A firm that hires out robots to small moulding and packing shops needs a six-axis collaborative arm with a hand that takes two cups at once. It works beside people, picks cups from a rack, tips them for inspection and stacks them. Units change hands every few weeks. They get knocked, wiped down and bolted to the next stand, and depot fitters repair them with ordinary tools. The price should sit in the middle of the market.

The stands have 200 mm square plates with four M8 threads on a 148 mm circle and two 6 mm dowels, 146.64 mm apart and 10 mm off centre toward the cable. The cabinet supplies 48 V through a 16 A fuse, and a CAN bus, by an M23 plug. Air comes at 6 bar in a 6 mm hose. Customers' own tools fit ISO 9409-1-50-4-M6.

The maker builds automation equipment. It has general machining, assembly and test, and buys castings, mouldings, sheet work, extrusions, springs, heat treatment, finishing, electronics and drive parts from ordinary suppliers.

| Need | Target or limit |
|---|---|
| Volume | 1,500 a year |
| Payload, hand included | 5 kg, centred up to 100 mm off the tool face |
| Reach, shoulder axis to wrist centre | 886.5 mm |
| Speed | 150°/s main joints, 180°/s wrist |
| Turn of each joint, clear of obstacles | at least ±150° |
| Return to a taught point | within 0.1 mm |
| Sink at tool face if power fails at rest | at most 40 mm |
| Mass with hand | at most 28 kg |
| Average power, ordinary work | 200 W |
| Protection | IP54 |
| Supply at the tool | 24 V, at least 0.5 A, three signal lines |
| Cups | two of 0.25 kg, 62 mm apart, walls 1 mm |
| Changing a failed joint | one fitter, one hour |

# The design

**What the stretched arm asks of each joint**

The shoulder sets the size of everything. I split the reach into an upper arm of 408 mm, a forearm of 376 mm and a wrist step of 102.5 mm, which add up to 886.5 mm. The tool face stands 94 mm off the last wrist centre. With the load 100 mm beyond it, the load lies up to 219 mm from the fourth axis and 1.00 m from the shoulder axis.

- Load at the shoulder: 5 × 9.81 × 1.00 = 49 N m.
- Links, from estimated masses: (9.0 × 0.20 + 3.6 × 0.60 + 1.5 × 0.78 + 1.5 × 0.89 + 0.6 × 0.92) × 9.81 = 69 N m.
- The shoulder therefore holds 118 N m. The fourth joint holds about 13 N m, of which the load is 10.8 N m.

**Two joint sizes, three of each**

Six different joints would suit their loads best, but the depot would stock six spares. One size throughout fails on weight. A large module in place of each wrist module adds about 3.2 kg three times near the arm's end, or 77 N m at the shoulder, and 195 N m is more than the joint can hold all day. So there are two sizes, with barrels of 116 and 76 mm. Each is a T-shaped housing with its output at one end, a cap at the other and a side port for the neighbour.

**Gearing without backlash**

A planetary reducer with 5 arc minutes of play would let the tool face wander 1.3 mm at 0.92 m, so I use strain wave units. Their crossed roller bearings also carry the links.

| | Large | Small |
|---|---|---|
| Ratio | 121 | 101 |
| Reducer, mean / peak | 140 / 217 N m | 14 / 36 N m |
| Motor × ratio × 70% | 2.4 × 121 × 0.7 = 203 N m | 0.42 × 101 × 0.7 = 30 N m |
| Motor speed needed / wound for | 3,025 / 3,200 rpm | 3,030 / 3,800 rpm |

The joints are rated at 140 N m lasting and 200 N m peak, and at 14 and 34 N m. The wrist's peak overloads its motor by 15% for seconds. An absolute 19-bit encoder on each output shaft resolves 0.011 mm at the tool face.

**Holding the arm when power fails**

A friction brake would catch at once, but its coil must lift the full clamping spring, about 100 N for a large joint (1 N m on two dry faces of 14.5 mm mean radius, friction 0.35). I use a pin instead. A spring of 1 N, falling to 0.4 N, lifts it into a three-toothed star on the rotor, and a small solenoid keeps it clear on about 1 W.

The price is some sink. One tooth pitch is 120° of the rotor, or 0.99° at a large joint and 1.19° at a small one. Four teeth would sink less, but at full speed their gaps pass in 3.7 ms, and the pin needs an estimated 4 ms to pass through the star.

The star is clamped between greased bronze washers, so a hard stop slips instead of breaking teeth. At a friction of 0.12 to 0.2 the large clutch slips at 1.2 to 2 N m, which is 145 to 240 N m at the joint. That is above the 118 N m to be held and below the reducer's 395 N m stop limit.

**Couplings a depot can open**

Screws driven from inside would mean emptying a joint to remove it. Here the screws stand in the port, and their heads pass keyholes in the mating flange. The fitter twists the flange, fits one radial locating screw and tightens from outside with a 4 mm thick spanner. Twelve M4 screws at 4 kN hold 12 × 4,000 × 0.15 × 0.049 = 353 N m by friction. Ten M3 hold 105 N m.

At a fixed seam a rubber band covers the spanner groove. At a turning seam a greased acetal ring covers it, and the band presses that ring against the output flange. A band alone would let water that creeps under it run through the keyholes to the wires, so at both kinds of seam an O-ring in the flange's face shuts off the wire way. A foam gasket seals each cap.

**Links and elbow**

The links are aluminium tubes of 86 and 74 mm with bonded ends. At 200 N m the upper tube sees about 10 MPa at its mouth, where the wall is 4 mm (keyway aside). One-piece cast links would need two long cored castings, while tube is sawn and turned. Dowels in two aligned keyways hold the end flanges in line while the glue sets.

The elbow sets the forearm 121.5 mm to the side of the upper arm, which leaves 41.5 mm between the tubes. It is a hollow casting with a 5 mm wall.

**Wires inside, air outside**

Cables outside could snag, so power and CAN run through an 8 mm bore in each output shaft, from board to board. They are tied to a keyed bush at each end. In a large joint 175° of twist spreads over 139 mm of free wire and shortens the bundle by about 0.2 mm. The wire is AWG14 as far as the elbow. There a 5 A fuse allows AWG20 for the wrist.

The air hose stays outside under straps. It can snag, but it can be replaced in minutes and needs no rotary joint. If it tears, grippers that a spring opens would drop the cups, so in these a spring closes the jaws with 20 N and air opens them. At a friction of 0.2 on two faces that holds 8 N, against a cup's weight of 2.5 N.

**The hand**

A bought manual changer lets customers remove the hand without tools. An 89 mm stem keeps the wrist above the rack, and a bar carries two air grippers 62 mm apart. One air line works both, so they can't release separately.

**How the pieces are made**

- At 4,500 of each size a year, the housings pay for die-casting tools. They get draft and 0.6 mm of stock, and the seats of reducer, stator and carrier are bored in one chucking.
- Caps are moulded in PC-ABS with 1.2° of draft.
- The elbow, at 1,500 a year, is gravity cast over a core. Its 11 mm screw flanges freeze after the wall, so each needs a riser.
- Base, flanges and tube ends are turned and milled from 6061.
- Rotor shafts are steel, with hardened and ground seal lands.

**Assembly and service**

Each joint is built and tested on the bench: stator, rotor, carrier, reducer, output, brake, encoders, board. The arm then goes together from the base upward, and the caps, the hand and the air hose go on last. To change a joint, the fitter takes off the caps, unplugs the wires, cuts the ties, rolls back the bands and opens the couplings. With the cap off, a finger on the plunger frees the brake. Opening a coupling or freeing a brake can drop the arm, so the depot's kit needs a prop, not drawn yet: a screw stand with a strapped saddle, rated for 30 kg. It first takes all that lies beyond the joint, which is at most 24 kg.

**Check against the brief**

- Volume: the processes suit 1,500 a year. Price not costed.
- Payload: holding it is met by calculation, 118 of 140 N m at the shoulder and 13 of 14 N m at the wrist, both with estimated link masses. That leaves the wrist little for acceleration, so quick cycles with the full load at that distance are to be tested. Link masses are still to be weighed; if the wrist's sum then passes 14 N m, its parts must get lighter.
- Reach: met, 886.5 mm.
- Speed: met by ratio and winding only at a full 48 V, with 3,025 of 3,200 rpm at the main joints. Whether the 5% to spare covers the voltage lost under load has to be worked out. Full load at full speed is to be tested.
- Turn: met, ±175° at each joint. Folded tightly, the wrist can meet the upper arm or the shoulder. There are no hard stops, so the controller's limits protect the wires.
- Return within 0.1 mm: to be tested.
- Sink: 16 + 9 + 3 + 2 = 30 mm from tooth pitch. Clutch slip comes on top: at 145 N m, reducer friction aside, the shoulder slips another 16 × 118 / (145 − 118) = 70 mm, so this is missed. A relay must short each motor's windings when power fails, to slow the fall. Elbow and wrist slip about 9 × 51 / (145 − 51) + 3 × 13 / (22 − 13) + 2 × 10 / (22 − 10) = 11 mm more. To keep all 81 mm under the 10 mm that are left, each joint may bring a ninth of its free energy to the tooth, or a third of the free speed. The relay's contacts and its place on the boards have to be worked out; to be tested, at full speed too, where it loads the reducer on top of the clutch.
- Mass: met, 25.2 kg with the hand.
- Power: to be tested. Lifting the full load at full speed takes an estimated 14 A, within the fuse.
- IP54: to be tested. Every coupling has an O-ring behind its band. The seam between tool body and tool ring and the caps' screws have no seal yet: they need sealant and sealing washers.
- Stand, cabinet, air and tool face: met, with four 8.5 mm holes on 148 mm, two 6 mm dowel holes 146.64 mm apart and 10 mm off centre, an M23 socket, a 6 mm hose fitting and four M6 threads on 50 mm. The foot is 172 mm across, but the cable plug stands 36 mm past the plate's edge. A guard of 5 mm aluminium plate, screwed to the base above it, reaches 7 mm farther and 16 mm to each side. It takes knocks from above and from anything tall at the side; from below the plug stays open to them.
- Tool supply: met, 24 V at 0.8 A, four digital lines and two analogue inputs.
- Cups: 62 mm spacing met. The 8 N of grip is set against a cup's weight alone, not its moment when tipped. That has to be worked out from the cup's height and width, which the buyer must give. Grip on thin walls is to be tested.
- Joint change in an hour: to be tested.
- Work beside people: contact is judged from motor current, without torque sensors, so reducer friction blurs light touches. To be tested. The controller therefore needs safety-rated limits, whose circuits and software are still to be worked out, delivered at 0.25 m/s and 100 N for the whole arm. At every stand they must keep each contact within ISO/TS 15066, measured before people work there. It allows 65 N at the face, so where the arm can press on one the force limit must be lower. A stand may raise the limits only as far as the measured contacts allow. The price is cycle time: at full reach 0.25 m/s is about 15°/s. If friction hides a hand caught in the folding arm, the joints need torque sensors.

**Open points**

The model that follows doesn't have these yet:
- Holding up release: winding relays, seals at the tool ring and cap screws, the depot's prop, and the controller's safety-rated limits.

design.py (build123d, millimetres) builds the pieces and their assembly, and ends with product, the parts list, where each made piece names the folder of its shop programs. Its other words: bodies: what moves as one, the first standing still; joins: how the copies of a body hold; joints: a tree, each at 0 in the pose drawn; stops: copies that meet at the end of a range; couples: gears, screws, belts and cables; springs: their two ends; order: each copy with the way it comes from, and how far; show: about six seconds of the product at work; stands: false if it is held, hung or bolted down; mounted: what a wall, door or bench holds; yearly: how many are made in a year; spec: the ratings, loads, sizes and flows of such a product; drives: what moves each axis; tools: tool points with their payload; harnesses: wires and cables with their ends, holds and runs, cut to length; tolerances: datums, sizes and fits that matter, by piece. Part 1 of 3:

FILE: design.py
"""Six-axis collaborative arm, 5 kg payload, 886.5 mm reach, with a twin air gripper on a stem."""

from functools import cache
from math import asin, cos, degrees, hypot, radians, sin, tan
from types import SimpleNamespace

from build123d import *


# ---- Axes
SHOULDER_HEIGHT, SHOULDER_STEP, UPPER_ARM, ELBOW_STEP, FOREARM, WRIST_STEP, TOOL_STEP = 121.5, 140.5, 408, 121.5, 376, 102.5, 94
POSE = (-18, -8, 105, -7, -90, -18)  # J1 to J6, from the upright arm
TRAVEL = 175  # each way from upright, kept by the controller

# ---- Joint modules. Origin where the side port's axis meets the joint's; output toward -z, cap toward +z, port toward +x.
MODULE_SIZES = dict(  # (J1 to J3, J4 to J6)
    name=("Large", "Small"),
    r=(58, 38),  # barrel
    step=(SHOULDER_STEP, WRIST_STEP),  # between the centres of two coupled modules
    seat=(61, 41.5),  # centre to the side port's seat
    rim=(46, 32),  # centre to the slanted rear rim
    top=(75, 60),  # centre to the top of the cap
    blend=(3.2, 3),  # between barrel and port
    crease=((-61, -27), (-41, -22)),  # the curved step: under the port, and on the flanks
    pilot_r=(54.5, 35),  # coupling: the lip's bore
    play=(0.05, 0.04),  # radial, of the coupling's pilot
    bolt_r=(49, 30.5),
    bolt_angles=((36, 54, 72, 108, 126, 144), range(30, 151, 30)),
    bolt_length=(14, 12),
    screw=(4, 3),  # thread of the coupling, reducer and carrier screws
    washer=((8, 0.8), (6, 0.6)),  # captive on each coupling screw, and sunk flush into the flange
    keyhole_d=(8.6, 6.8),
    twist=(7, 10),  # from the keyhole's eye to the end of its slot
    groove_r=(43, 25.5),  # floor of the spanner groove
    rib_rings=((15, 43.5), (11, 26)),  # the two ring ribs in the port; the flange's O-ring seals on the outer one
    rib_pitch=((36, 18), (30, 30)),  # radial ribs inside and outside the second ring
    rib=(2.4, 1.8),
    pocket_depth=(38, 23),
    web_z=(8, -5),  # between the pockets round the motor
    channel_w=(22, 12),  # wire way from the port to the board
    ratio=(121, 101),  # hat-type strain wave units 25 and 14
    reducer_r=(55, 35),
    reducer_bolts=((51, 12, 35), (32, 8, 25)),  # radius, count, screw length
    spline_r=(42.5, 25),
    spline_bolts=((38.5, 12, 16), (22, 8, 16)),
    spline_w=(10, 6),
    pitch_r=(31.8, 17.8),  # of the teeth
    roller_r=(44, 27),  # crossed roller bearing
    roller_w=(19.7, 14),
    roller_seal=((94, 5), (58, 4)),  # the reducer's own lip seal, on the hardened inner ring: outside, width
    brim_t=(3.3, 2.5),  # of the flexspline
    front_t=(4, 3),  # front flange
    nose_d=(22, 15),  # rotor shaft under the wave generator
    nose_seal=((28, 4), (21, 3)),  # outside, width
    motor_seal=((35, 4), (23, 3)),
    seal_gap=(2, 0.8),  # from that seal to the front bearing
    bearing=((25, 37, 7), (17, 26, 5)),  # 6805 and 6803
    preload=(40, 70),  # N, of the rear bearing's wave washer
    stator=((85, 63, 23), (50, 35, 14)),  # outside, inside, stack
    stator_z=(-17, -13),
    winding=((2.2, 5.5), (1.6, 4)),  # bare rim, height of the end turns
    rotor_bore=(51, 26),
    deck=(30, 20),  # rear face of the carrier, on which brake, encoders and board stand
    carrier_r=(53.8, 35),
    carrier_bolt_r=(48, 31),
    brake_d=(20, 15),  # rotor shaft under the brake
    brake_flats=(18, 14),  # across the two flats that drive the friction washers
    clutch_d=(38, 22),  # friction washers
    circlip=((19, 1.2), (14.3, 1)),  # DIN 471: groove, thickness
    star_r=(26, 18.5),
    spacer_r=(40, 26),
    post_r=(48.5, 29),
    board_r=(52, 32.5),
    # Plugs of the drive board: radius, angle, way of the mouth. Power and CAN by the shaft, the same by the port, motor, encoders, brake, wrist's power
    plugs=(dict(J1=(38, 238, 58), J2=(20, 195, 15), J3=(21, 0, 0), J4=(41, 347, 0), J5=(26, 112, 112), J6=(37, 147, 155), J7=(37, 163, 155), J8=(38, 270, 270), J9=(33, 295, 115)),
           dict(J1=(24, 238, 58), J2=(15, 205, 25), J3=(26, 38, 270), J4=(17, 347, 0), J5=(14, 112, 112), J6=(19, 144, 155), J7=(19, 171, 155), J8=(13.5, 256, 262))),
)
LIP_H = 6  # a port's lip centres the flange
SEAM_W, BAND_W, BAND_T = 11, 5.8, 1.1  # between two orange edges: sliding ring and rubber band
BAND_GRIP, BAND_PUSH, SLIDER_PLAY = 0.5, 0.5, (0.2, 0.04)  # band's radial undersize and its squeeze by the sliding ring; that ring's play, radial and at the collar
PLATE_T, GROOVE_TOP, NECK_END, SPLINE_SEAT, FLANGE_H = 6.8, 11.5, 11, 15, 18  # above a coupling face; a spanner 4 thick passes between plate and neck
SLIDER_W = LIP_H + SEAM_W - PLATE_T - BAND_W + BAND_PUSH
SLIDER_LAND = 1.5  # the output flange's collar stands so far out from the neck, and bears the sliding ring's whole face
O_RING_CORD, O_RING_GROOVE = 1, (1.4, 0.73)  # in the face of every coupling flange, it shuts the keyholes off from the wire way; groove: wide, deep
LOCATOR_Z, LOCATOR_HOLE, LOCATOR_L = 3.2, 3.2, 8  # radial M3 screw, through the lip into the flange
SLANT, CREASE_DEPTH, BEAD, REAR_WALL = 15, 0.7, 0.8, 2.3
STOCK, POCKET_DRAFT = 0.6, 0.75  # castings, mm a side
CORE_DRAFT, PORT_DRAFT = 1.1, 0.8  # degrees
FIT, LEAD_IN = 0.02, 0.4  # radial play of a small pilot; chamfer
CARRIER_PLAY, FLANGE_FLOAT = 0.04, 0.1  # radial: the front flange can follow the wave generator by more than the pilots of reducer and carrier can be off
RELIEF = 0.1  # radial, of the bore ahead of the reducer's seat
WASHER_PLAY = 0.15  # radial, in its recess
CAP_WALL, CAP_DRAFT, CAP_LIP, CAP_BOSS_H = 2.3, 1.2, 3, 5
CAP_BEVEL, CAP_ROUND = (4, 5.5), (3, 5)  # round the crown: wide, high; its blend outside and inside
CAP_LEDGE, CAP_RUN_OUT, CAP_WELL_D = 3, 20, 6.7  # ledge on the port's side and floor of the screw wells, below the top; the ledge's slope into the bevel
GASKET_SHEET, GASKET_T = 1.5, 1  # closed-cell foam, as cut and as squeezed
CAP_GROOVE = (1.4, 0.4, 3.2)  # wide, deep, pitch
CARRIER_T, CARRIER_PILOT, PRELOAD_H, AIR_GAP = 10, 2, 0.65, 0.6
WAVE_T, BEARING_RIM, SHIELD_DEPTH = 0.4, 2.3, 0.3  # wave washer; face of a ball bearing's outer ring
# The wave generator thrusts either way, with 160 N at a large joint's peak torque and 49 N at a wrist's. The wrist's preload is more than that;
# the large front bearing is held both ways, its outer ring by a retainer and its inner ring by a circlip.
RETAINER_BORE, RETAINER_D, RETAINER_T, RETAINER_NIP = 34.4, 55, 2.28, 0.15  # the bearing stands proud of its seat by the nip
RETAINER_BOLT_R, RETAINER_SCREWS, RETAINER_SCREW_L, RETAINER_SINK = 22.5, 4, 8, 6.8  # M3
THRUST_CLIP = (23.9, 1.2)  # DIN 471: groove, thickness
DISC_SPRING, DISC_COUNT = (36.6, 20.4, 0.5), 3  # nested
CLUTCH_H, CLUTCH_WAVE_T = 1.7, 0.5  # the clutch spring as fitted: three discs of 110 N, or a two-turn wave spring pressed by 1.1 to 100 N
HUB_D, HUB_T, HUB_Z, HUB_BOSS, HUB_BOLT_R = 26, 3, 2, (14, 5), 10
SHAFT_STOCK, SHAFT_D, SHAFT_BORE, SHAFT_JOURNAL = 11.112, 10, 8, (10.8, 5)  # hollow output shaft, from 7/16 inch tube
ROTOR_HOLE, ROTOR_TAIL = 12, 14
BUSH_BORE, BUSH_D, BUSH_T, BUSH_L, BUSH_DRAFT = 6.2, 11, 1.2, 1.8, 1.5
BUSH_KEY, KEY_SLOT = (9.6, 2.2, 1.5), (11.4, 2.4, 1.7)  # across the bush: long, wide, deep; their slot in board and hollow shaft
TONGUE, TONGUE_HOOK, TONGUE_ANGLE = (1.4, 4, 3), (0.8, 1), 60  # on the bush, for a cable tie: thick, wide, free; its hook: out, high
TONGUE_X, TIE_Z = BUSH_BORE / 2 + 0.2, BUSH_T + TONGUE[2] / 2

# Above the deck, the same in all six joints
POST_ANGLES, SPACER_ANGLES, CARRIER_ANGLES = (60, 180, 300), (90, 210, 330), (45, 135, 225, 315)
BRAKE_ANGLE, READER_ANGLE, ENCODER_NOTCH, LEAD_ANGLE, LEAD_SLOT_W = 270, 150, 155, 112, 9
LOWER_SPACER, SUPPORT_T, UPPER_SPACER, BOARD_T = 14, 1.9, 7, 1.6
BOARD_Z = LOWER_SPACER + SUPPORT_T + UPPER_SPACER
NOTCH_DEPTH, BOARD_NOTCHES = 5.5, {0: 10, LEAD_ANGLE: 8, ENCODER_NOTCH: 11, BRAKE_ANGLE: 5}  # angle: width
CLUTCH_Z, FRICTION_T, STAR_T = 1, 0.91, 1.52
STAR_TEETH, STAR_TOOTH, STAR_FLANK_R = 3, (3, 2.9), 5  # between the arcs of its two flanks, high; the flanks are hollow, to bear broadly on the pin
STAR_Z = CLUTCH_Z + FRICTION_T
CLUTCH_SPRING_Z = STAR_Z + STAR_T + FRICTION_T
ENCODER_D, ENCODER_H, MOTOR_RING_Z, OUTPUT_RING_Z = 24, 4.5, 8.9, 17.2  # each ring sits on a shoulder
RING_HUB, RING_PLAY, RING_SCREW, RING_SCREW_Z, RING_SCREW_ANGLE = (3, 2.7), 0.01, 2, 1.5, 190  # its hub: wall, high; held by a set screw
READER, READER_R, READER_HOLES = (8, 14, 4.5), 16.5, 9
SUPPORT_BORE, SUPPORT_PRESS = 14, 0.05
PIN_D, PIN_L, PIN_STEM, PIN_HOLLOW, PIN_TOP, PIN_STROKE = 8, 9, (2, 4), (6, 7.5), 1.4, 2.3  # drawn released
SLEEVE_D, SLEEVE_L, PIN_VENT = 10, 8, 2.5  # the room under the pin is vented through the carrier
SPRING_D, SPRING_WIRE, SPRING_FREE, SPRING_L = 5.5, 0.4, 11.8, SLEEVE_L + PIN_TOP - PIN_L + PIN_HOLLOW[1]
SPRING_COILS = 8  # 0.25 N a mm: 0.39 N with the pin in the star, 0.96 N released
BRACKET_W, BRACKET_H, BRACKET_LEDGE, BRACKET_X, BRACKET_HOLES = 20, 8.5, 3.5, (-5.5, 4.5, 11.5), ((8, -6.5), (8, 6.5))
SOLENOID_D, SOLENOID_H, SOLENOID_NOSE, PLUNGER_VENT = 14, 13, 6, 1.5  # the air passes the plunger in two flutes
RELEASE_D, RELEASE_HOLE = 2, 3  # the plunger's tail stands through the board: with the cap off, a finger frees the brake
HEAT_BLOCK, HEAT_R, HEAT_ANGLE, HEAT_HOLES = (15.875, 25.4), 35.5, 50, 14  # J1 to J3: from the six transistors to the carrier
TRANSISTOR_H, PAD_T = 1, 1.1  # gap pad, as squeezed from 1.5
HEAT_BLOCK_H, HEAT_SCREW_L = BOARD_Z - TRANSISTOR_H - PAD_T, 20
HEAT_PLACE = Rot(0, 0, HEAT_ANGLE) * Pos(HEAT_R, 0, 0)

# ---- Base: four M8 on 148, two dowels
BASE_D, BASE_FLANGE_T, BASE_PCD, BASE_HOLE, BASE_DOWELS = 172, 20, 148, 8.5, (10, 146.64 / 2)
BASE_BLEND, BASE_BEVEL, BASE_BEVEL_END = 2.3, 1.5, 16  # at the neck's root; on the flange's edge, up to this angle from the socket
BASE_BEVEL_PATH = (BASE_D / 2 + 1, BASE_FLANGE_T - BASE_BEVEL - 1)  # of the cutter's point: radius, height
BASE_ROOM_R, BASE_FLOOR = 42, 6
BASE_TURN, BLOCK_W, BLOCK_H = 180, 34, 38
SOCKET_Z, SOCKET_BORE, SOCKET_FACE, SOCKET_HOLES = 21, 20, 84, 19.8  # M23 flange socket
GUARD, GUARD_X, GUARD_HOLES = (84, 60, 5), 59, ((70, -12), (70, 12))  # plate on the socket's block, over the cable plug: long, wide, thick; its start; M4

# ---- Links
UPPER = SimpleNamespace(r=43, bore_r=38.1, seat_r=39, end_h=31, lap=25, end_bore_r=33)
FORE = SimpleNamespace(r=37, bore_r=31.75, seat_r=32.5, end_h=LIP_H + BAND_W, lap=22, end_bore_r=21)
ELBOW_SEAT, ELBOW_WALL, ELBOW_FLANGE = 60, 5, 11  # J3's axis to the forearm's seat
GLUE_GAP = 0.05
LINK_DOWEL, LINK_DOWEL_Z, LINK_DOWEL_PROUD = (4, 8), 3.5, 1.6  # clocks each end in its tube: across, long; from the shoulder; out of the seat
KEYWAY, KEYWAY_ROUND = (4.02, 2.5, 6.5), 1.25  # inside each mouth of a tube: wide, deep, long
TIE_PAD, TIE_BRIDGE, TIE_WINDOW, TIE_MOUNT_Z = (1.5, 10, 12), (4, 4, 7), (1.3, 3.2), 8  # in a tube end's bore: high, wide, long; window: high, long

# ---- Tool end: ISO 9409-1-50-4-M6, heights above the tool face
TOOL_SPIGOT, TOOL_RECESS, TOOL_PCD, TOOL_DEPTH, TOOL_BODY_H = 63, 31.5, 50, 6, 30
TOOL_RING_Z, TOOL_RING_BORE, TOOL_ROOM_R, TOOL_BOARD_Z, TOOL_BOARD_R = 27, 46, 27, 13, 26.5
TOOL_BOARD_HOLES, TOOL_RING_ANGLES = (23.5, (90, 205, 335)), range(15, 360, 30)
TOOL_PIN, TOOL_PIN_POSITION = 6, 0.02  # the standard's pin hole, reamed to H7; its zone about the recess
TOOL_PIN_PILOT = (5.8, 7)  # drilled ahead of the reamer: across, deep
TOOL_RELIEF = (6.5, 1, 13)  # in the ledge, so that the board lies on three pads and its vias clear the metal: wide, deep, degrees short of each screw
TOOL_PLUGS = dict(J1=(12, 125, 0), J2=(17, 245, 65), J3=(9, 0, 0))  # power, CAN, tool socket
TOOL_NETS = {"GND": "white", "+24V": "brown", "IO2": "green", "IO3": "yellow", "IO0": "grey", "AI1": "pink", "IO1": "blue", "AI0": "red"}  # pins 1 to 8
IO_Z, IO_FACE, IO_REACH = 21.5, 36.5, 49

# ---- Tooling, from the tool face down
ADAPTER_T, ADAPTER_DOWEL, CHANGER_D, MASTER_H, TOOL_PLATE_H, CHANGER_PILOT = 12.5, (6, 12), 58, 32, 14, 20
CHANGER_BOLT_R, CHANGER_BOLT_ANGLES = 19, range(65, 360, 90)  # seen from below
CHANGER_STUD, CHANGER_PIN = (11, 24), (4, 5)  # on the tool plate: bore, high; its torque pin: across, high
LOCK_ANGLE, LOCK_Z, LOCK_D, LOCK_L, LOCK_LEVER = 67.5, -15, 6, 46, (20, 6, 7)  # cross bolt; its lever: long, wide, high
STEM_FLANGE, STEM_COLLAR, STEM_BOLT_R, AIR_R = (60, 14), (30, 10), 22, 22
STEM_D, STEM_L, STEM_SEATS, STEM_THREAD = 14, 89, (8, 5), 11
TENON, TENON_SLOT = (10, 2.8), (21, 10.08, 2.5)  # at each end of the stem: across flats, high; its slot: long, wide, deeper than the round seat
AIR_RING, AIR_SEAT = (6, 1.5), (9, 1.2)  # O-ring where the air crosses a face: bore, cord; its seat: across, deep
BAR, BAR_ANGLE, GRIPPER_X = (86, 30, 10), -37, 31
GRIPPER, GRIPPER_HOLES, JAW, JAW_STROKE = (22, 30, 30), 20, (18, 7, 12), 3
FINGER, FINGER_HOLES = (20, 12, 54), 10
STRAP_W, STRAP_T, HOSE_D, THIN_HOSE_D, FITTING_H = 18, 1.5, 6, 3, 14
CLIP_PAD, CLIP_X, CLIP_DROP = (10, 4, 16), 30, 41.5  # hose clip on wrist 1, sizes

PITCH = {2: 0.4, 2.5: 0.45, 3: 0.5, 4: 0.7, 5: 0.8, 6: 1}
CLEARANCE = {2: 2.4, 2.5: 2.9, 3: 3.4, 4: 4.5, 6: 6.6}
SOCKET_HEAD = {2: (3.8, 1.5), 2.5: (4.5, 2), 3: (5.5, 2.5), 4: (7, 3), 6: (10, 5)}  # head, key
HEX_HEAD = {3: (5.5, 2), 4: (7, 2.8)}
UP, DOWN = (Align.CENTER, Align.CENTER, Align.MIN), (Align.CENTER, Align.CENTER, Align.MAX)


def module_sizes(column):
    """One column of the table, with the sizes that follow from it."""
    j = SimpleNamespace(**{name: both[column] for name, both in MODULE_SIZES.items()})
    j.port_r, j.neck_r, j.rear_r = j.r - 1, j.r - 1.7, j.r - REAR_WALL
    j.bolt_angles = [*j.bolt_angles, *(a + 180 for a in j.bolt_angles)]
    j.face = j.seat - j.step
    j.front = j.face + LIP_H + SEAM_W
    j.spline_z = j.face + SPLINE_SEAT
    j.roller_z = j.spline_z + j.spline_w + 1
    j.brim_z = j.roller_z + j.roller_w
    j.front_z = j.brim_z + j.brim_t
    j.shoulder_z = j.front_z + j.front_t
    j.stator_r, j.stator_top = j.stator[0] / 2, j.stator_z + j.stator[2]
    j.sleeve_r = j.stator_r - j.winding[0] + 1
    j.lead_r = (j.stator[0] + j.stator[1]) / 4
    j.carrier_z = j.deck - CARRIER_T
    j.bearing_z = (j.front_z - 1, j.carrier_z - CARRIER_PILOT)
    j.channel_x = j.stator_r + 3
    j.mouth_r = j.reducer_r + RELIEF
    j.o_ring_r = j.rib_rings[1]
    j.o_ring = (round(2 * j.o_ring_r - O_RING_CORD), O_RING_CORD)
    j.race_z = j.roller_z + j.roller_seal[1] + 0.5
    j.pin_r = j.star_r + 1.5
    j.locator_grip = LOCATOR_L - j.port_r + j.pilot_r
    j.circlip_z = j.deck + CLUTCH_SPRING_Z + CLUTCH_H
    j.post_h = j.top - CAP_BOSS_H - j.deck
    j.board_top = j.deck + BOARD_Z + BOARD_T
    j.board_bush = Pos(0, 0, j.board_top) * Rot(0, 0, TONGUE_ANGLE)
    j.port = Pos(j.seat, 0, 0) * Rot(0, 90, 0)
    return j


LARGE, SMALL = module_sizes(0), module_sizes(1)
BASE_H = SHOULDER_HEIGHT + LARGE.face  # 42, to the coupling's seat
TOOL_SEAT = TOOL_STEP + SMALL.face
RETAINER_Z, THRUST_CLIP_Z = LARGE.bearing_z[0] + LARGE.bearing[2], LARGE.bearing_z[0] - THRUST_CLIP[1]
UPPER.j, UPPER.length = LARGE, UPPER_ARM - 2 * LARGE.seat
FORE.j, FORE.length = SMALL, FOREARM - ELBOW_SEAT - SMALL.seat
ELBOW_PORT = Pos(ELBOW_SEAT, 0, -ELBOW_STEP - LARGE.face) * Rot(0, 90, 0) * Rot(0, 0, 180)


# ---- Shared sketches and features
def polar(r, angle):
    return r * cos(radians(angle)), r * sin(radians(angle))


def around(r, angles, z=0):
    return [(*polar(r, a), z) for a in angles]


def spaced(count):
    """Even angles that leave 0 free."""
    return [(k + 0.5) * 360 / count for k in range(count)]


def chamfered(corners):
    """An outline of (r, z); a corner given as (r, z, c) is broken by c."""
    points = []
    for before, (r, z, *size), after in zip([corners[-1], *corners], corners, [*corners[1:], corners[0]]):
        for other in (before, after) if size else ():
            share = size[0] / hypot(other[0] - r, other[1] - z)
            points.append((r + (other[0] - r) * share, z + (other[1] - z) * share))
        points += [] if size else [(r, z)]
    return points


def half_section(corners):
    with BuildSketch(Plane.XZ) as section:
        Polygon(*chamfered(corners), align=None)
    return section.sketch


def turned(corners):
    with BuildPart() as part:
        revolve(half_section(corners), Axis.Z)
    return part.part


def ring(bore, d, height, z=0):
    return turned([(bore / 2, z), (d / 2, z), (d / 2, z + height), (bore / 2, z + height)])


def tap_depths(m, engaged):
    """Depth of thread and of core hole for a screw that goes in so far."""
    return engaged + 1.5 * PITCH[m], engaged + 3.1 * PITCH[m]


@cache
def tapped_hole(m, engaged):
    """A blind thread below z = 0, with its core hole and drill point."""
    (thread, drilled), core = tap_depths(m, engaged), (m - PITCH[m]) / 2
    return turned([(0, 0), (m / 2, 0), (m / 2, -thread), (core, -thread), (core, -drilled), (0, -drilled - core * tan(radians(20)))])


def counterbore_d(m):
    return SOCKET_HEAD[m][0] + 0.5


def port_cut(j):
    """What is machined out of a port: seat on z = 0, lip, screw ring and the locating screw's hole at -x."""
    with BuildPart() as cut:
        revolve(half_section([(0, 0), (j.pilot_r, 0), (j.pilot_r, LIP_H, LEAD_IN), (j.r, LIP_H), (j.r, LIP_H + 2), (0, LIP_H + 2)]), Axis.Z)
        with Locations(*around(j.bolt_r, j.bolt_angles)):
            add(tapped_hole(j.screw, j.bolt_length - PLATE_T))
        with Locations(Pos(-j.pilot_r - 1, 0, LOCATOR_Z) * Rot(0, 90, 0)):
            Cylinder(LOCATOR_HOLE / 2, 4)
    return cut.part


def coupling_outline(j, collar):
    """Outside of a keyhole flange, from its face to the floor of the spanner groove."""
    return [(j.pilot_r - j.play, 0, 0.5), (j.pilot_r - j.play, LIP_H + 0.1), (collar, LIP_H + 0.1), (collar, PLATE_T), (j.groove_r, PLATE_T)]


def keyhole_cut(j):
    """The keyholes with the washers' recesses, and the thread for the locating screw."""
    with BuildPart() as cut:
        with BuildSketch():
            for a in j.bolt_angles:
                SlotArc(Edge.make_circle(j.bolt_r, start_angle=a, end_angle=a + j.twist), CLEARANCE[j.screw])
                with Locations(polar(j.bolt_r, a + j.twist)):
                    Circle(j.keyhole_d / 2)
        extrude(amount=PLATE_T)
        with BuildSketch(Plane.XY.offset(PLATE_T)):
            for a in j.bolt_angles:
                SlotArc(Edge.make_circle(j.bolt_r, start_angle=a, end_angle=a + j.twist), j.washer[0] + 2 * WASHER_PLAY)
        extrude(amount=-j.washer[1])
        with Locations(Pos(-j.pilot_r, 0, LOCATOR_Z) * Rot(0, -90, 0)):
            add(tapped_hole(3, j.locator_grip))
    return cut.part


def rim_plane(j, above=0):
    return Plane(Pos(0, 0, j.rim + above) * Rot(0, -SLANT, 0))


def rim_section(j, r, above, shift=0):
    """A barrel of radius r, cut on the rim's slant."""
    with BuildSketch(Plane(Pos(shift, 0, 0) * rim_plane(j, above).location)) as section:
        Ellipse(r / cos(radians(SLANT)), r, rotation=180)
    return section.sketch


# ---- Housing
def housing_skin(j):
    """The outside as cast: barrel, blended side port, curved step and rim bead."""
    end, (under, flank), reach = j.face + NECK_END - STOCK, j.crease, j.seat + LIP_H + STOCK
    with BuildPart() as skin:
        with Locations(Pos(0, 0, end) * Rot(0, 0, 180)):
            Cylinder(j.r, j.top - end, align=UP)
        with Locations(Rot(0, 90, 0)):
            Cone(j.port_r + reach * tan(radians(PORT_DRAFT)) * 0.9, j.port_r - reach * tan(radians(PORT_DRAFT)) * 0.1, reach, align=UP)
        fillet(skin.edges().filter_by(GeomType.BSPLINE), j.blend)
        with BuildPart(mode=Mode.SUBTRACT):
            add(ring(2 * (j.r - CREASE_DEPTH), 2 * j.r + 0.04, flank - end + 4, end - 1), rotation=(0, 0, 180))
            for x, swell in ((-j.r - 1, 0), (0, 1.5), (j.r + 1, 0)):
                with BuildSketch(Plane.YZ.offset(x)):
                    Ellipse(j.r / (1 - (flank / (under - 1.5)) ** 2) ** 0.5 - 1.5 + swell, swell - under)
            loft(ruled=True, mode=Mode.SUBTRACT)
        loft([rim_section(j, j.r - 1, -5, 3 * tan(radians(SLANT))), rim_section(j, j.r + BEAD, -2), rim_section(j, j.r + BEAD, 1)], ruled=True)
        split(bisect_by=rim_plane(j), keep=Keep.BOTTOM)
    return skin.part


def port_cells(j, inset):
    """A section of the pockets between the ribs and screw bosses of the side port; inset: what the draft takes."""
    (inner, outer), rib = j.rib_rings, j.rib + 2 * inset
    with BuildSketch() as cells:
        Circle(j.pilot_r - 1.1 - inset)
        with PolarLocations(j.r / 2, 360 // j.rib_pitch[1]):
            Rectangle(j.r, rib, mode=Mode.SUBTRACT)
        with Locations(*[Rot(0, 0, a) * Pos(j.bolt_r, 0) for a in j.bolt_angles]):
            SlotCenterToCenter(12, j.screw + 3.2 + 2 * inset, mode=Mode.SUBTRACT)
        Circle(outer + rib / 2, mode=Mode.SUBTRACT)
        Circle(outer - rib / 2)
        with Locations(*[Rot(0, 0, a) for a in range(0, 360, j.rib_pitch[0]) if a != 180]):
            Rectangle(outer, rib, align=(Align.MIN, Align.CENTER), mode=Mode.SUBTRACT)
        Circle(inner + rib / 2, mode=Mode.SUBTRACT)
        Circle(inner - rib / 2)
        with Locations((-rib / 2 / sin(radians(j.rib_pitch[0])), 0)):
            Polygon((0, 0), *(polar(inner + 6, 180 + side * j.rib_pitch[0]) for side in (-1, 1)), align=None)
        fillet(cells.vertices(), 0.8)
    return cells.sketch


def port_pockets(j):
    """The ribbed hollow of the side port, and the wire channel that opens under the cap."""
    outer, mouth = j.rib_rings[1], Plane(j.port).offset(STOCK)
    with BuildPart() as pockets:
        add(drafted((mouth * port_cells(j, 0)).faces(), (mouth.offset(-j.pocket_depth) * port_cells(j, POCKET_DRAFT)).faces()))
        Cylinder(j.r, 4 * j.r, rotation=(0, 0, 180), mode=Mode.SUBTRACT)
        with BuildSketch(mouth), Locations((-(outer - 2 - j.channel_w / 2) / 2, 0)):
            SlotOverall(outer - 2 + j.channel_w / 2, j.channel_w)
        extrude(amount=j.channel_x - j.seat - STOCK, taper=2)
        with Locations(mouth):
            Cone(j.pilot_r - 0.9, j.pilot_r - 0.4, LIP_H, align=UP)
    return pockets.part


def sleeve_cells(j, z, inset, count, bosses):
    """A section of the pockets between the motor's sleeve and the barrel, parted by ribs and screw bosses."""
    with BuildSketch(Plane.XY.offset(z)) as cells:
        Circle(j.reducer_r - 1.3 - inset)
        Circle(j.channel_x - 0.5 + inset, mode=Mode.SUBTRACT)
        for a in spaced(count):
            with Locations(polar(j.r, a)):
                Rectangle(j.r, (1.6 * j.screw if a in bosses else j.rib) + 2 * inset, rotation=a, mode=Mode.SUBTRACT)
        fillet(cells.vertices(), 1.2)
    return cells.sketch.faces().sort_by(Axis.X)


def drafted(mouths, floors):
    with BuildPart() as pockets:
        for mouth in mouths:
            loft([mouth, min(floors, key=lambda floor: (floor.center() - mouth.center()).length)], ruled=True)
    return pockets.part


def sleeve_pockets(j, z, floor, count, bosses, which):
    return drafted(sleeve_cells(j, z, 0, count, bosses)[which], sleeve_cells(j, floor, POCKET_DRAFT, count, bosses))


def front_room(j):
    """Reducer chamber and motor sleeve as cast."""
    end, shoulder, seat, draft = j.face + NECK_END - STOCK, j.shoulder_z - STOCK, j.carrier_z + STOCK, tan(radians(CORE_DRAFT))
    chamber, sleeve, count = j.reducer_r - 0.4, j.stator_r - 0.9, j.reducer_bolts[1]
    with BuildPart() as room:
        revolve(half_section([(0, end), (chamber, end), (chamber - (shoulder - end) * draft, shoulder), (sleeve, shoulder), (sleeve - (seat - shoulder) * draft, seat), (0, seat)]), Axis.Z)
        add(sleeve_pockets(j, shoulder, j.web_z - j.rib / 2, count, spaced(count), slice(-1)))
        add(sleeve_pockets(j, shoulder, -j.channel_w / 2 - 2, count, spaced(count), slice(-1, None)))  # ends at the wire channel
    return room.part


def rear_room(j):
    seat, mouth = j.carrier_z + STOCK, j.rear_r - 0.1
    with BuildPart() as room:
        revolve(half_section([(0, seat), (mouth - (j.top - seat) * tan(radians(CORE_DRAFT + 0.4)), seat), (mouth, j.top), (0, j.top)]), Axis.Z)
        add(sleeve_pockets(j, seat, j.web_z + j.rib / 2, 12, CARRIER_ANGLES, slice(-1)))
    return room.part


def housing_bore(j):
    """Mouth, reducer seat, stator seat with its shoulder, and the carrier's pilot: one chucking."""
    mouth = [(j.mouth_r, j.face + NECK_END, LEAD_IN), (j.mouth_r, j.brim_z - 3), (j.reducer_r, j.brim_z - 2)]
    return [*mouth, (j.reducer_r, j.shoulder_z), (j.stator_r + GLUE_GAP / 2, j.shoulder_z, LEAD_IN),
            (j.stator_r + GLUE_GAP / 2, j.stator_top), (j.sleeve_r, j.stator_top), (j.sleeve_r, j.carrier_z, LEAD_IN)]


def make_housing(j):
    end, (bolt_r, count, length) = j.face + NECK_END, j.reducer_bolts
    with BuildPart() as part:
        add(housing_skin(j))
        add([port_pockets(j), front_room(j), rear_room(j)], mode=Mode.SUBTRACT)
        neck = [(0, end - 1), (j.r, end - 1), (j.r, j.front), (j.neck_r, j.front), (j.neck_r, end, 0.2)]
        revolve(half_section([*neck, *housing_bore(j), (j.rear_r, j.carrier_z), (j.rear_r, j.top), (0, j.top)]), Axis.Z, mode=Mode.SUBTRACT)
        with Locations(j.port):
            add(port_cut(j), mode=Mode.SUBTRACT)
        with Locations(*[Pos(p) * Rot(180, 0, 0) for p in around(bolt_r, spaced(count), j.shoulder_z)]):
            add(tapped_hole(j.screw, j.roller_z + length - j.shoulder_z), mode=Mode.SUBTRACT)
        with Locations(*around(j.carrier_bolt_r, CARRIER_ANGLES, j.carrier_z)):
            add(tapped_hole(j.screw, 6), mode=Mode.SUBTRACT)
    return part.part


def cap_skin(j):
    """The cap's outside above its lip: bead, drafted wall, bevelled crown with a ledge on the port's side, grooves and three open screw wells."""
    low, (wide, deep, pitch), (across, down) = j.rim - j.r * tan(radians(SLANT)) - CAP_LIP, CAP_GROOVE, CAP_BEVEL
    r, ledge = j.r - 1.4, j.top - CAP_LEDGE
    crown = r - (j.top - low) * tan(radians(CAP_DRAFT))
    ledge_end = polar(crown, POST_ANGLES[0])[0]
    with BuildPart() as skin:
        with Locations(Pos(0, 0, low) * Rot(0, 0, 90)):
            Cone(r, crown, j.top - low, align=UP)
        with BuildPart(mode=Mode.SUBTRACT):
            add(turned([(crown - across, j.top), (crown + across, j.top - 2 * down), (crown + across, j.top)]), rotation=(0, 0, 90))
            run_out = (ledge_end - 2 * down / tan(radians(CAP_RUN_OUT)), ledge - 2 * down)
            extrude(half_section([(ledge_end, ledge), run_out, (2 * r, run_out[1]), (2 * r, ledge)]), 2 * r, both=True, mode=Mode.SUBTRACT)
        fillet(skin.edges().group_by(Axis.Z)[-1], CAP_ROUND[0])
        loft([rim_section(j, j.r + 1.1, 0), rim_section(j, j.r + 1, 2.8), rim_section(j, j.r + 0.2, 4), rim_section(j, j.r - 2.8, 5)], ruled=True)
        split(bisect_by=rim_plane(j, GASKET_T), keep=Keep.TOP)
        with BuildSketch(Plane.XY.offset(j.top)):
            field = j.post_r - 4.5
            for x in (k * pitch for k in range(-15, 16) if j.r / 5 < abs(k * pitch) < field - 1):
                with Locations((x, 0)):
                    SlotOverall(2 * (field**2 - x**2) ** 0.5, wide, rotation=90)
        extrude(amount=-deep, mode=Mode.SUBTRACT)
        with BuildSketch(Plane.XY.offset(j.top)), PolarLocations(j.post_r + 4, 3, POST_ANGLES[0]):
            SlotCenterToCenter(8, CAP_WELL_D)
        extrude(amount=-CAP_LEDGE, taper=4, mode=Mode.SUBTRACT)
        with Locations(*around(j.post_r, POST_ANGLES, j.top)):
            add(turned([(0, -CAP_LEDGE), (1.75, -CAP_LEDGE), (1.7, -CAP_BOSS_H), (0, -CAP_BOSS_H)]), mode=Mode.SUBTRACT)
    return skin.part


def cap_room(j):
    """The inside, with three bosses that stand on the posts."""
    low, roof, r = j.rim - j.r * tan(radians(SLANT)) - CAP_LIP, j.top - CAP_WALL, j.r - 1.4 - CAP_WALL
    with BuildPart() as room:
        with Locations((0, 0, low)):
            Cone(r, r - (roof - low) * tan(radians(CAP_DRAFT)), roof - low, align=UP)
        fillet(room.edges().sort_by(Axis.Z)[-1], CAP_ROUND[1])
        with BuildSketch(Plane.XY.offset(j.top)), PolarLocations(j.post_r + 4, 3, POST_ANGLES[0]):
            SlotCenterToCenter(8, 10.4)
        extrude(amount=-CAP_BOSS_H, taper=2, mode=Mode.SUBTRACT)
    return room.part


def make_cap(j):
    with BuildPart() as part:
        add(cap_skin(j))
        loft([rim_section(j, j.rear_r - 0.25, GASKET_T - CAP_LIP), rim_section(j, j.rear_r - 0.1, GASKET_T + 1)])
        add(cap_room(j), mode=Mode.SUBTRACT)
    return part.part


def make_cap_gasket(j):
    with BuildPart() as part:
        with BuildSketch():
            Ellipse((j.r + BEAD) / cos(radians(SLANT)), j.r + BEAD)
            Ellipse(j.rear_r / cos(radians(SLANT)), j.rear_r, mode=Mode.SUBTRACT)
        extrude(amount=GASKET_SHEET)
    return part.part


def make_band(j):
    """It presses the greased sliding ring against the output flange's collar, or covers the screws itself at a tube's end."""
    bore, r = j.neck_r - BAND_GRIP, j.neck_r + BAND_T
    return turned([(bore, 0), (r, 0, 0.2), (r, BAND_W, 0.2), (bore, BAND_W)])


def make_sliding_ring(j):
    bore, width = j.neck_r + SLIDER_PLAY[0], SLIDER_W
    return turned([(bore + 0.05, 0), (bore + BAND_T + 0.05, 0), (bore + BAND_T, width), (bore, width)])


# ---- Drive train
def output_flange_outside(j):
    """Its rim turns clear of the housing's mouth, as a gap seal ahead of the reducer's lip."""
    r = j.mouth_r - 0.2
    return [*coupling_outline(j, j.neck_r + SLIDER_LAND), (j.groove_r, GROOVE_TOP), (r, GROOVE_TOP), (r, FLANGE_H, LEAD_IN)]


def output_flange_inside(j):
    """From the face up: hub recess, hub pilot, lip seal and the circular spline's pilot."""
    seal_r, seal_z, floor = j.nose_seal[0] / 2, SPLINE_SEAT - j.nose_seal[1], HUB_Z + HUB_T
    return [(HUB_D / 2 + 0.2, 0, 0.3), (HUB_D / 2 + 0.2, floor), (HUB_BOSS[0] / 2, floor, 0.3), (HUB_BOSS[0] / 2, seal_z), (seal_r, seal_z),
            (seal_r, SPLINE_SEAT, 0.3), (j.spline_r, SPLINE_SEAT), (j.spline_r, FLANGE_H, LEAD_IN)]


def make_output_flange(j):
    (bolt_r, count, _), (wide, deep) = j.spline_bolts, O_RING_GROOVE
    with BuildPart() as part:
        revolve(half_section([*output_flange_outside(j), *output_flange_inside(j)[::-1]]), Axis.Z)
        add(ring(2 * j.o_ring_r - wide, 2 * j.o_ring_r + wide, deep), mode=Mode.SUBTRACT)
        add(keyhole_cut(j), mode=Mode.SUBTRACT)
        with Locations(Rot(180, 0, 0)):
            with Locations(*around(bolt_r, spaced(count))):
                CounterBoreHole(CLEARANCE[j.screw] / 2, counterbore_d(j.screw) / 2, j.screw + 0.5)
            with PolarLocations(HUB_BOLT_R, 6), Locations((0, 0, -HUB_Z - HUB_T)):
                add(tapped_hole(2, 3), mode=Mode.SUBTRACT)
    return part.part


def shaft_hub_outline():
    boss, top = HUB_BOSS[0] / 2 - FIT, HUB_T + HUB_BOSS[1]
    return [(HUB_D / 2, 0, 0.3), (HUB_D / 2, HUB_T, 0.5), (boss, HUB_T), (boss, top, 0.3)], [(SHAFT_D / 2, 0, 0.3), (SHAFT_D / 2, top, 0.3)]


def make_shaft_hub():
    outside, inside = shaft_hub_outline()
    with BuildPart() as part:
        revolve(half_section([*outside, *inside[::-1]]), Axis.Z)
        with PolarLocations(HUB_BOLT_R, 6):
            Hole(CLEARANCE[2] / 2)
    return part.part


def hollow_shaft_outline(j):
    """Bonded into its hub at z = 0; the tail runs in the support ring and carries the output encoder."""
    shoulder, seat, r, (journal, long) = j.deck + OUTPUT_RING_Z - j.face - HUB_Z, HUB_T + HUB_BOSS[1], SHAFT_D / 2, SHAFT_JOURNAL
    return [(r - GLUE_GAP / 2, 0, 0.3), (r - GLUE_GAP / 2, seat), (SHAFT_STOCK / 2, seat), (SHAFT_STOCK / 2, shoulder - long), (journal / 2, shoulder - long),
            (journal / 2, shoulder, 0.1), (r - RING_PLAY, shoulder), (r - RING_PLAY, shoulder + ENCODER_H, 0.3)]


def make_hollow_shaft(j):
    outside = hollow_shaft_outline(j)
    with BuildPart() as part:
        revolve(half_section([*outside, (SHAFT_BORE / 2, outside[-1][1]), (SHAFT_BORE / 2, 0)]), Axis.Z)
        Box(*KEY_SLOT, rotation=(0, 0, 90), align=UP, mode=Mode.SUBTRACT)
    return part.part


def tie_way():
    """Behind the bush's tongue and under its hook; it runs out through the flange, so that the mould needs no slide."""
    back, hook = TONGUE_X + TONGUE[0], BUSH_T + TONGUE[2]
    with BuildPart() as part:
        with BuildSketch(), Locations((back, 0)):
            Rectangle(BUSH_D / 2, BUSH_D, align=(Align.MIN, Align.CENTER))
        extrude(amount=hook, taper=BUSH_DRAFT)
    return part.part


def make_wire_bush():
    """Two keys hold it against the wires' twist, and a cable tie binds the wires to its hooked tongue."""
    r, bore, (thick, wide, free), (out, high) = SHAFT_BORE / 2 - 1.5 * GLUE_GAP, BUSH_BORE / 2, TONGUE, TONGUE_HOOK
    with BuildPart() as part:
        with BuildSketch():
            RectangleRounded(*BUSH_KEY[:2], 0.4, rotation=90)
        extrude(amount=-BUSH_KEY[2], taper=BUSH_DRAFT)
        Hole(bore + 0.3)
        revolve(half_section([(bore, -BUSH_L), (r - 0.1, -BUSH_L), (r, 1 - BUSH_L), (r, 0), (BUSH_D / 2, 0), (BUSH_D / 2, BUSH_T, 0.3), (bore + 0.1, BUSH_T, 0.6)]), Axis.Z)
        with BuildSketch(), Locations((TONGUE_X, 0)):
            RectangleRounded(thick + out, wide, 0.5, align=(Align.MIN, Align.CENTER))
        extrude(amount=BUSH_T + free + high, taper=BUSH_DRAFT)
        add(tie_way(), mode=Mode.SUBTRACT)
    return part.part


def rotor_shaft_seats(j):
    """What is ground, as radius, from, to: seal land, wave generator, seal land, front and rear bearing."""
    nose, journal, cam, (front, rear) = j.nose_d / 2, j.bearing[0] / 2, j.spline_z + j.spline_w + 4, j.bearing_z
    return [(nose - FIT, j.spline_z - j.nose_seal[1] + 0.5, j.spline_z + 0.5), (nose + 0.015, j.spline_z + 0.5, cam), (journal - FIT, cam, front),
            (journal + 0.005, front, front + j.bearing[2]), (journal + 0.005, rear, j.deck + CLUTCH_Z)]


def rotor_shaft_outline(j):
    """The seats, the magnet ring against its collar, brake and encoder."""
    *ahead, (journal, rear, _) = rotor_shaft_seats(j)
    magnet, brake, tail, collar = (j.rotor_bore - GLUE_GAP) / 2, j.brake_d / 2, ROTOR_TAIL / 2 - RING_PLAY, j.stator_z - 2
    seats = [corner for k, (r, low, top) in enumerate(ahead) for corner in ((r, low) if k % 2 else (r, low, LEAD_IN), (r, top))]
    return [*seats, (journal + 1.3, seats[-1][1]),
            (journal + 1.3, collar - 1.5), (magnet + 1.5, collar - 1.5), (magnet + 1.5, collar), (magnet, collar), (magnet, j.stator_top + 2, 0.5),
            (journal + 1.3, j.stator_top + 2), (journal + 1.3, rear), (journal, rear), (journal, j.deck + CLUTCH_Z, 0.2), (brake, j.deck + CLUTCH_Z),
            (brake, j.deck + MOTOR_RING_Z, 0.2), (tail, j.deck + MOTOR_RING_Z), (tail, j.deck + MOTOR_RING_Z + ENCODER_H, 0.3)]


def make_rotor_shaft(j):
    outside, (groove, clip) = rotor_shaft_outline(j), j.circlip
    with BuildPart() as part:
        revolve(half_section([*outside, (ROTOR_HOLE / 2, outside[-1][1]), (ROTOR_HOLE / 2, outside[0][1])]), Axis.Z)
        add(ring(groove, j.clutch_d, clip + 0.1, j.circlip_z - 0.1), mode=Mode.SUBTRACT)
        if j is LARGE:
            add(ring(THRUST_CLIP[0], RETAINER_BORE, THRUST_CLIP[1] + 0.1, THRUST_CLIP_Z - 0.1), mode=Mode.SUBTRACT)
        with Locations((0, 0, j.deck + CLUTCH_Z)), PolarLocations(j.brake_flats / 2, 2):
            Box(2, j.brake_d, LOWER_SPACER, align=(Align.MIN, Align.CENTER, Align.MIN), mode=Mode.SUBTRACT)
    return part.part


def front_flange_outline(j):
    """Clamped under the reducer; its hub holds the motor's lip seal and front bearing."""
    (bore, d, width), (seal_d, seal_w), z = j.bearing, j.motor_seal, j.bearing_z[0]
    hub, rim, low, top = d / 2 + 2.5, j.reducer_r - FLANGE_FLOAT, z - seal_w - 2, z + width
    seal = [(bore / 2 + 1, low), (bore / 2 + 1, low + 1.2), (seal_d / 2, low + 1.2), (seal_d / 2, z, 0.3)]
    if j is LARGE:  # the hub takes the retainer's screws; circlip and seal go in from the reducer's side
        hub, top = RETAINER_D / 2, top - RETAINER_NIP
        seal = [(seal_d / 2, low, 0.3), (seal_d / 2, low + seal_w), (RETAINER_BORE / 2, low + seal_w), (RETAINER_BORE / 2, z)]
    outside = [(hub, low, 0.5), (hub, j.front_z), (rim, j.front_z, 0.3), (rim, j.shoulder_z, 0.5), (hub, j.shoulder_z), (hub, top, 0.3)]
    return outside, [*seal, (d / 2, z), (d / 2, top, 0.3)]


def retainer_screws(z=0):
    return around(RETAINER_BOLT_R, spaced(RETAINER_SCREWS), z)


def make_front_flange(j):
    (outside, inside), (bolt_r, count, _) = front_flange_outline(j), j.reducer_bolts
    with BuildPart() as part:
        revolve(half_section([*outside, *inside[::-1]]), Axis.Z)
        with Locations(*around(bolt_r, spaced(count), j.front_z)):
            Hole(CLEARANCE[j.screw] / 2)
        if j is LARGE:
            with Locations(*retainer_screws(RETAINER_Z - RETAINER_NIP)):
                add(tapped_hole(3, RETAINER_SCREW_L - RETAINER_T), mode=Mode.SUBTRACT)
    return part.part


def bearing_retainer_face():
    with BuildSketch() as retainer:
        Circle(RETAINER_D / 2)
        Circle(RETAINER_BORE / 2, mode=Mode.SUBTRACT)
    return retainer.sketch


def make_bearing_retainer():
    with BuildPart() as part:
        extrude(bearing_retainer_face(), RETAINER_T)
        with Locations(*retainer_screws(RETAINER_T)):
            CounterSinkHole(CLEARANCE[3] / 2, RETAINER_SINK / 2, counter_sink_angle=90)
    return part.part


def carrier_outline(j):
    (bore, d, width), low = j.bearing, j.bearing_z[1]
    outside = [(j.sleeve_r - CARRIER_PLAY, low, LEAD_IN), (j.sleeve_r - CARRIER_PLAY, j.carrier_z), (j.carrier_r, j.carrier_z, 0.5), (j.carrier_r, j.deck, 0.5)]
    return outside, [(d / 2, low, LEAD_IN), (d / 2, low + width + PRELOAD_H), (bore / 2 + 1, low + width + PRELOAD_H), (bore / 2 + 1, j.deck)]


def brake_place(j):
    return Rot(0, 0, BRAKE_ANGLE) * Pos(j.pin_r, 0, j.deck)


def carrier_threads(j):
    """M3 through: cap posts, board spacers and the brake bracket."""
    return [*around(j.post_r, POST_ANGLES, j.deck), *around(j.spacer_r, SPACER_ANGLES, j.deck), *(tuple((brake_place(j) * Pos(*p)).position) for p in BRACKET_HOLES)]


def heat_block_screws():
    return [tuple((HEAT_PLACE * Pos(0, side * HEAT_HOLES / 2, LARGE.bearing_z[1])).position) for side in (-1, 1)]


def carrier_notches(j):
    """Angle, radius of the bottom and width: one for the bus wires, one for the motor's leads."""
    return [(0, j.channel_x - 1, min(j.channel_w, 15)), (LEAD_ANGLE, j.lead_r - 4, LEAD_SLOT_W)]


def make_carrier(j):
    outside, inside = carrier_outline(j)
    with BuildPart() as part:
        revolve(half_section([*outside, *inside[::-1]]), Axis.Z)
        with BuildSketch():
            for angle, bottom, width in carrier_notches(j):
                with Locations(polar(j.r, angle)):
                    SlotOverall(2 * (j.r - bottom), width, rotation=angle)
        extrude(amount=j.deck, mode=Mode.SUBTRACT)
        with Locations(*around(j.carrier_bolt_r, CARRIER_ANGLES, j.deck)):
            CounterBoreHole(CLEARANCE[j.screw] / 2, counterbore_d(j.screw) / 2, 4)
        with Locations(*carrier_threads(j)):
            Hole(1.5)
        with Locations(brake_place(j)):
            CounterBoreHole(PIN_VENT / 2, SLEEVE_D / 2, SLEEVE_L)
        if j is LARGE:
            with Locations(*heat_block_screws()):
                Hole(CLEARANCE[3] / 2)
    return part.part


def make_heat_block():
    with BuildPart() as part:
        Box(*HEAT_BLOCK, HEAT_BLOCK_H, align=UP)
        with Locations(Rot(180, 0, 0)), GridLocations(0, HEAT_HOLES, 1, 2):
            add(tapped_hole(3, HEAT_SCREW_L - CARRIER_T - CARRIER_PILOT), mode=Mode.SUBTRACT)
    return part.part


# ---- Brake, encoders and board
def brake_star_face(j):
    wide, high = STAR_TOOTH
    r = j.star_r - high + STAR_FLANK_R
    half = 180 / STAR_TEETH - degrees(asin((STAR_FLANK_R + wide / 2) / r))
    with BuildSketch() as star:
        Circle(j.star_r)
        for a in range(BRAKE_ANGLE - 360, BRAKE_ANGLE, 360 // STAR_TEETH):
            SlotArc(Edge.make_circle(r, start_angle=a - half, end_angle=a + half), 2 * STAR_FLANK_R, mode=Mode.SUBTRACT)
        Circle(j.brake_d / 2 + 0.1, mode=Mode.SUBTRACT)
    return star.sketch


def support_plate_face(j, bore=SUPPORT_BORE):
    with BuildSketch() as plate:
        Circle(ENCODER_D / 2)
        with PolarLocations(j.spacer_r / 2, 3, SPACER_ANGLES[0]):
            SlotCenterToCenter(j.spacer_r, 8)
        with Locations(Rot(0, 0, READER_ANGLE) * Pos(READER_R - 3, 0)):
            RectangleRounded(READER[0] + 6, READER[1] + 1, 2)
        with Locations(*around(j.spacer_r, SPACER_ANGLES)):
            Circle(1.6, mode=Mode.SUBTRACT)
        with Locations(Rot(0, 0, READER_ANGLE) * Pos(READER_R, 0)), GridLocations(0, READER_HOLES, 1, 2):
            Circle(1.1, mode=Mode.SUBTRACT)
        Circle(bore / 2, mode=Mode.SUBTRACT)
    return plate.sketch


def drive_board_face(j):
    with BuildSketch() as board:
        Circle(j.board_r)
        Circle(SHAFT_BORE / 2, mode=Mode.SUBTRACT)
        SlotOverall(*KEY_SLOT[:2], rotation=TONGUE_ANGLE + 90, mode=Mode.SUBTRACT)
        with Locations(polar(j.pin_r, BRAKE_ANGLE)):
            Circle(RELEASE_HOLE / 2, mode=Mode.SUBTRACT)
        with PolarLocations(j.post_r + 4, 3, POST_ANGLES[0]):
            SlotCenterToCenter(8, 7.5, mode=Mode.SUBTRACT)
        for angle, width in BOARD_NOTCHES.items():
            with Locations(polar(j.board_r, angle)):
                RectangleRounded(2 * NOTCH_DEPTH, width, 2, rotation=angle, mode=Mode.SUBTRACT)
        with Locations(*around(j.spacer_r, SPACER_ANGLES)):
            Circle(1.6, mode=Mode.SUBTRACT)
    return board.sketch


def tool_board_face():
    with BuildSketch() as board:
        Circle(TOOL_BOARD_R)
        with Locations(*around(*TOOL_BOARD_HOLES)):
            Circle(1.1, mode=Mode.SUBTRACT)
    return board.sketch


def flat(face, thickness):
    with BuildPart() as part:
        extrude(face, thickness)
    return part.part


def make_brake_star(j):
    return flat(brake_star_face(j), STAR_T)


def make_support_plate(j):
    return flat(support_plate_face(j), SUPPORT_T)


def make_drive_board(j):
    return flat(drive_board_face(j), BOARD_T)


def make_tool_board():
    return flat(tool_board_face(), BOARD_T)

def friction_washer_face(j):
    with BuildSketch() as washer:
        Circle(j.clutch_d / 2)
        with BuildSketch(mode=Mode.SUBTRACT):
            Circle(j.brake_d / 2 + 0.1)
            Rectangle(j.brake_flats + 0.15, j.clutch_d, mode=Mode.INTERSECT)
    return washer.sketch


def make_friction_washer(j):
    return flat(friction_washer_face(j), FRICTION_T)


def support_ring_outline():
    """Pressed into the plate, which closes its bore by as much. It centres the plate and its readers on the shaft before the spacers are tightened."""
    bore, r = SHAFT_JOURNAL[0] / 2 + SUPPORT_PRESS + FIT, SUPPORT_BORE / 2 + SUPPORT_PRESS
    return [(r, -SUPPORT_T, 0.3), (r, 0), (r + 1, 0), (r + 1, 0.9)], [(bore, -SUPPORT_T, 0.2), (bore, 0.9)]


def make_support_ring():
    outside, inside = support_ring_outline()
    return turned([*outside, *inside[::-1]])


def brake_pin_outline():
    """The body blocks the star, with a square edge that no tooth can cam down; the solenoid presses on the stem, which lets the star pass."""
    r, (stem_d, stem_h) = PIN_D / 2 - FIT, PIN_STEM
    return [(r, -PIN_L, 0.3), (r, 0), (stem_d / 2, 0), (stem_d / 2, stem_h, 0.2)]


def make_brake_pin():
    hollow_d, hollow_h = PIN_HOLLOW
    return turned([*brake_pin_outline(), (0, PIN_STEM[1]), (0, hollow_h - PIN_L), (hollow_d / 2, hollow_h - PIN_L), (hollow_d / 2, -PIN_L)])


def make_brake_spring():
    return ring(SPRING_D - 2 * SPRING_WIRE, SPRING_D, SPRING_L)


def brake_bracket_outline():
    tip, leg, back = BRACKET_X
    return [(leg, 0), (back, 0), (back, BRACKET_H, 0.5), (tip, BRACKET_H, 0.5), (tip, BRACKET_H - BRACKET_LEDGE), (leg, BRACKET_H - BRACKET_LEDGE, 0.5)]


def make_brake_bracket():
    with BuildPart() as part:
        extrude(half_section(brake_bracket_outline()), BRACKET_W / 2, both=True)
        Hole(SOLENOID_NOSE / 2)
        with Locations(*BRACKET_HOLES):
            Hole(CLEARANCE[3] / 2)
    return part.part


# ---- Base, links and tool end
def base_boss_face():
    with BuildSketch() as boss:
        Circle(LARGE.port_r)
        Rectangle(BASE_D / 2, BLOCK_W, align=(Align.MIN, Align.CENTER))
        fillet([v for v in boss.vertices() if 0 < v.X < LARGE.port_r], 10)
    return boss.sketch


def base_bevel():
    """What the chamfer mill takes off the flange's edge; it runs out on both sides of the socket's block."""
    r, z = BASE_BEVEL_PATH
    with BuildPart() as cut:
        revolve(Rot(0, 0, BASE_BEVEL_END) * half_section([(r, z), (r + 3, z + 3), (r - 3, z + 3)]), Axis.Z, 360 - 2 * BASE_BEVEL_END)
        with Locations(*around(r, (-BASE_BEVEL_END, BASE_BEVEL_END), z)):
            Cone(0, 3, 3, align=UP)
    return cut.part


def make_base():
    j, socket = LARGE, Pos(SOCKET_FACE, 0, SOCKET_Z) * Rot(0, 90, 0)
    with BuildPart() as part:
        Cylinder(BASE_D, BASE_FLANGE_T, align=UP)
        extrude(base_boss_face(), BLOCK_H)
        fillet(part.faces().filter_by(Plane.XY).sort_by(Axis.Z)[1].inner_wires()[0].edges(), BASE_BLEND)
        revolve(half_section([(0, 0), (BASE_D / 2, 0, 0.5), (BASE_D / 2, BLOCK_H), (0, BLOCK_H)]), Axis.Z, mode=Mode.INTERSECT)
        with Locations((0, 0, BLOCK_H)):
            Cylinder(j.port_r, BASE_H + LIP_H - BLOCK_H, align=UP)
        add(base_bevel(), mode=Mode.SUBTRACT)
        split(bisect_by=Plane.YZ.offset(SOCKET_FACE), keep=Keep.BOTTOM)
        with Locations((0, 0, BASE_H)):
            add(port_cut(j), mode=Mode.SUBTRACT)
            Hole(BASE_ROOM_R, BASE_H - BASE_FLOOR)
        with PolarLocations(BASE_PCD / 2, 4, 45):
            Hole(BASE_HOLE / 2)
        with Locations(*[(BASE_DOWELS[0], side * BASE_DOWELS[1]) for side in (-1, 1)]):
            Hole(3)
        with Locations(socket):
            Hole(SOCKET_BORE / 2, SOCKET_FACE - BASE_ROOM_R + 5)
            with GridLocations(SOCKET_HOLES, SOCKET_HOLES, 2, 2):
                add(tapped_hole(2.5, 5), mode=Mode.SUBTRACT)
        with Locations(*[(*p, BLOCK_H) for p in GUARD_HOLES]):
            add(tapped_hole(4, 12 - GUARD[2]), mode=Mode.SUBTRACT)
    return part.part


def plug_guard_face():
    with BuildSketch() as guard:
        with Locations((GUARD_X, 0)):
            RectangleRounded(*GUARD[:2], 8, align=(Align.MIN, Align.CENTER))
        with Locations(*GUARD_HOLES):
            Circle(CLEARANCE[4] / 2, mode=Mode.SUBTRACT)
    return guard.sketch


def make_plug_guard():
    return flat(plug_guard_face(), GUARD[2])


def tube_end_outline(link):
    """Keyhole flange, seat of the band, the upper arm's flare, and the spigot that is bonded into the tube."""
    j, spigot, top, seam = link.j, link.seat_r - GLUE_GAP, link.end_h + link.lap, LIP_H + BAND_W
    flare = [(j.port_r, seam), (j.port_r, seam + 3), (link.r + 2.5, link.end_h - 3), (link.r + 1, link.end_h)] if link is UPPER else []
    outside = [*coupling_outline(j, j.neck_r), (j.groove_r, NECK_END), (j.neck_r, NECK_END), (j.neck_r, seam), *flare, (spigot, link.end_h), (spigot, top, 0.8)]
    return outside, [(link.end_bore_r, 0, 1), (link.end_bore_r, link.end_h + 4), (spigot - 4, link.end_h + 12), (spigot - 4, top, 0.5)]


def link_dowel(link):
    """The outer end of the dowel in a tube end's spigot, with z inward."""
    return Pos(link.seat_r + LINK_DOWEL_PROUD, 0, link.end_h + LINK_DOWEL_Z) * Rot(0, -90, 0)


def make_tube_end(link):
    (outside, inside), r, (wide, deep) = tube_end_outline(link), link.j.o_ring_r, O_RING_GROOVE
    with BuildPart() as part:
        revolve(half_section([*outside, *inside[::-1]]), Axis.Z)
        add(ring(2 * r - wide, 2 * r + wide, deep), mode=Mode.SUBTRACT)
        add(keyhole_cut(link.j), mode=Mode.SUBTRACT)
        with Locations(link_dowel(link)):
            Cylinder(LINK_DOWEL[0] / 2, link.seat_r, align=UP, mode=Mode.SUBTRACT)
    return part.part


def tube_mouth(link):
    return [(link.seat_r, 0, 0.5), (link.seat_r, link.lap + 1), (link.bore_r, link.lap + 1)]


def make_tube(link):
    """Its two keyways lie in line and take the ends' dowels, which keeps the link's axes parallel within 0.05 degrees while the glue sets."""
    length, near, (wide, deep, long) = link.length - 2 * link.end_h, [(link.r, 0, 0.3), *tube_mouth(link)], KEYWAY
    with BuildPart() as part:
        revolve(half_section([*near, *[(r, length - z, *c) for r, z, *c in near[::-1]]]), Axis.Z)
        with BuildSketch(Plane.XY, Plane.XY.offset(length - long)), Locations((link.seat_r, 0)):
            RectangleRounded(2 * deep, wide, KEYWAY_ROUND)
        extrude(amount=long, mode=Mode.SUBTRACT)
    return part.part


def elbow_body(wall=0):
    """Round sections that swing about the throat, from J3's flange to the forearm's."""
    reach, drop = ELBOW_SEAT + LIP_H, LIP_H - ELBOW_PORT.position.Z
    with BuildPart() as body:
        for angle in range(0, 91, 10):
            c, s = polar(1, angle)
            across = Vector(LARGE.port_r * c, 0, SMALL.port_r * s)
            with BuildSketch(Plane((reach * (1 - c), 0, LIP_H - drop * s), x_dir=across, z_dir=across.cross(Vector(0, 1, 0)))):
                Circle(across.length - wall)
                split(bisect_by=Plane.ZX)
        loft()
        mirror(about=Plane.XZ)
    return body.part


def elbow_room(beyond=10):
    """The cored hollow between the two screw flanges."""
    with BuildPart() as room:
        add(elbow_body(ELBOW_WALL))
        for port in (Location(), ELBOW_PORT):
            split(bisect_by=Plane(port).offset(-ELBOW_FLANGE), keep=Keep.BOTTOM)
        for j, port in ((LARGE, Location()), (SMALL, ELBOW_PORT)):
            with Locations(port * Pos(0, 0, -ELBOW_FLANGE - 1)):
                Cylinder(j.bolt_r - 2 * j.screw, ELBOW_FLANGE + 1 + beyond, rotation=(0, 0, 90), align=UP)
    return room.part


def make_elbow():
    with BuildPart() as part:
        add(elbow_body())
        add([elbow_room(), port_cut(LARGE)], mode=Mode.SUBTRACT)
        with Locations(ELBOW_PORT):
            add(port_cut(SMALL), mode=Mode.SUBTRACT)
    return part.part
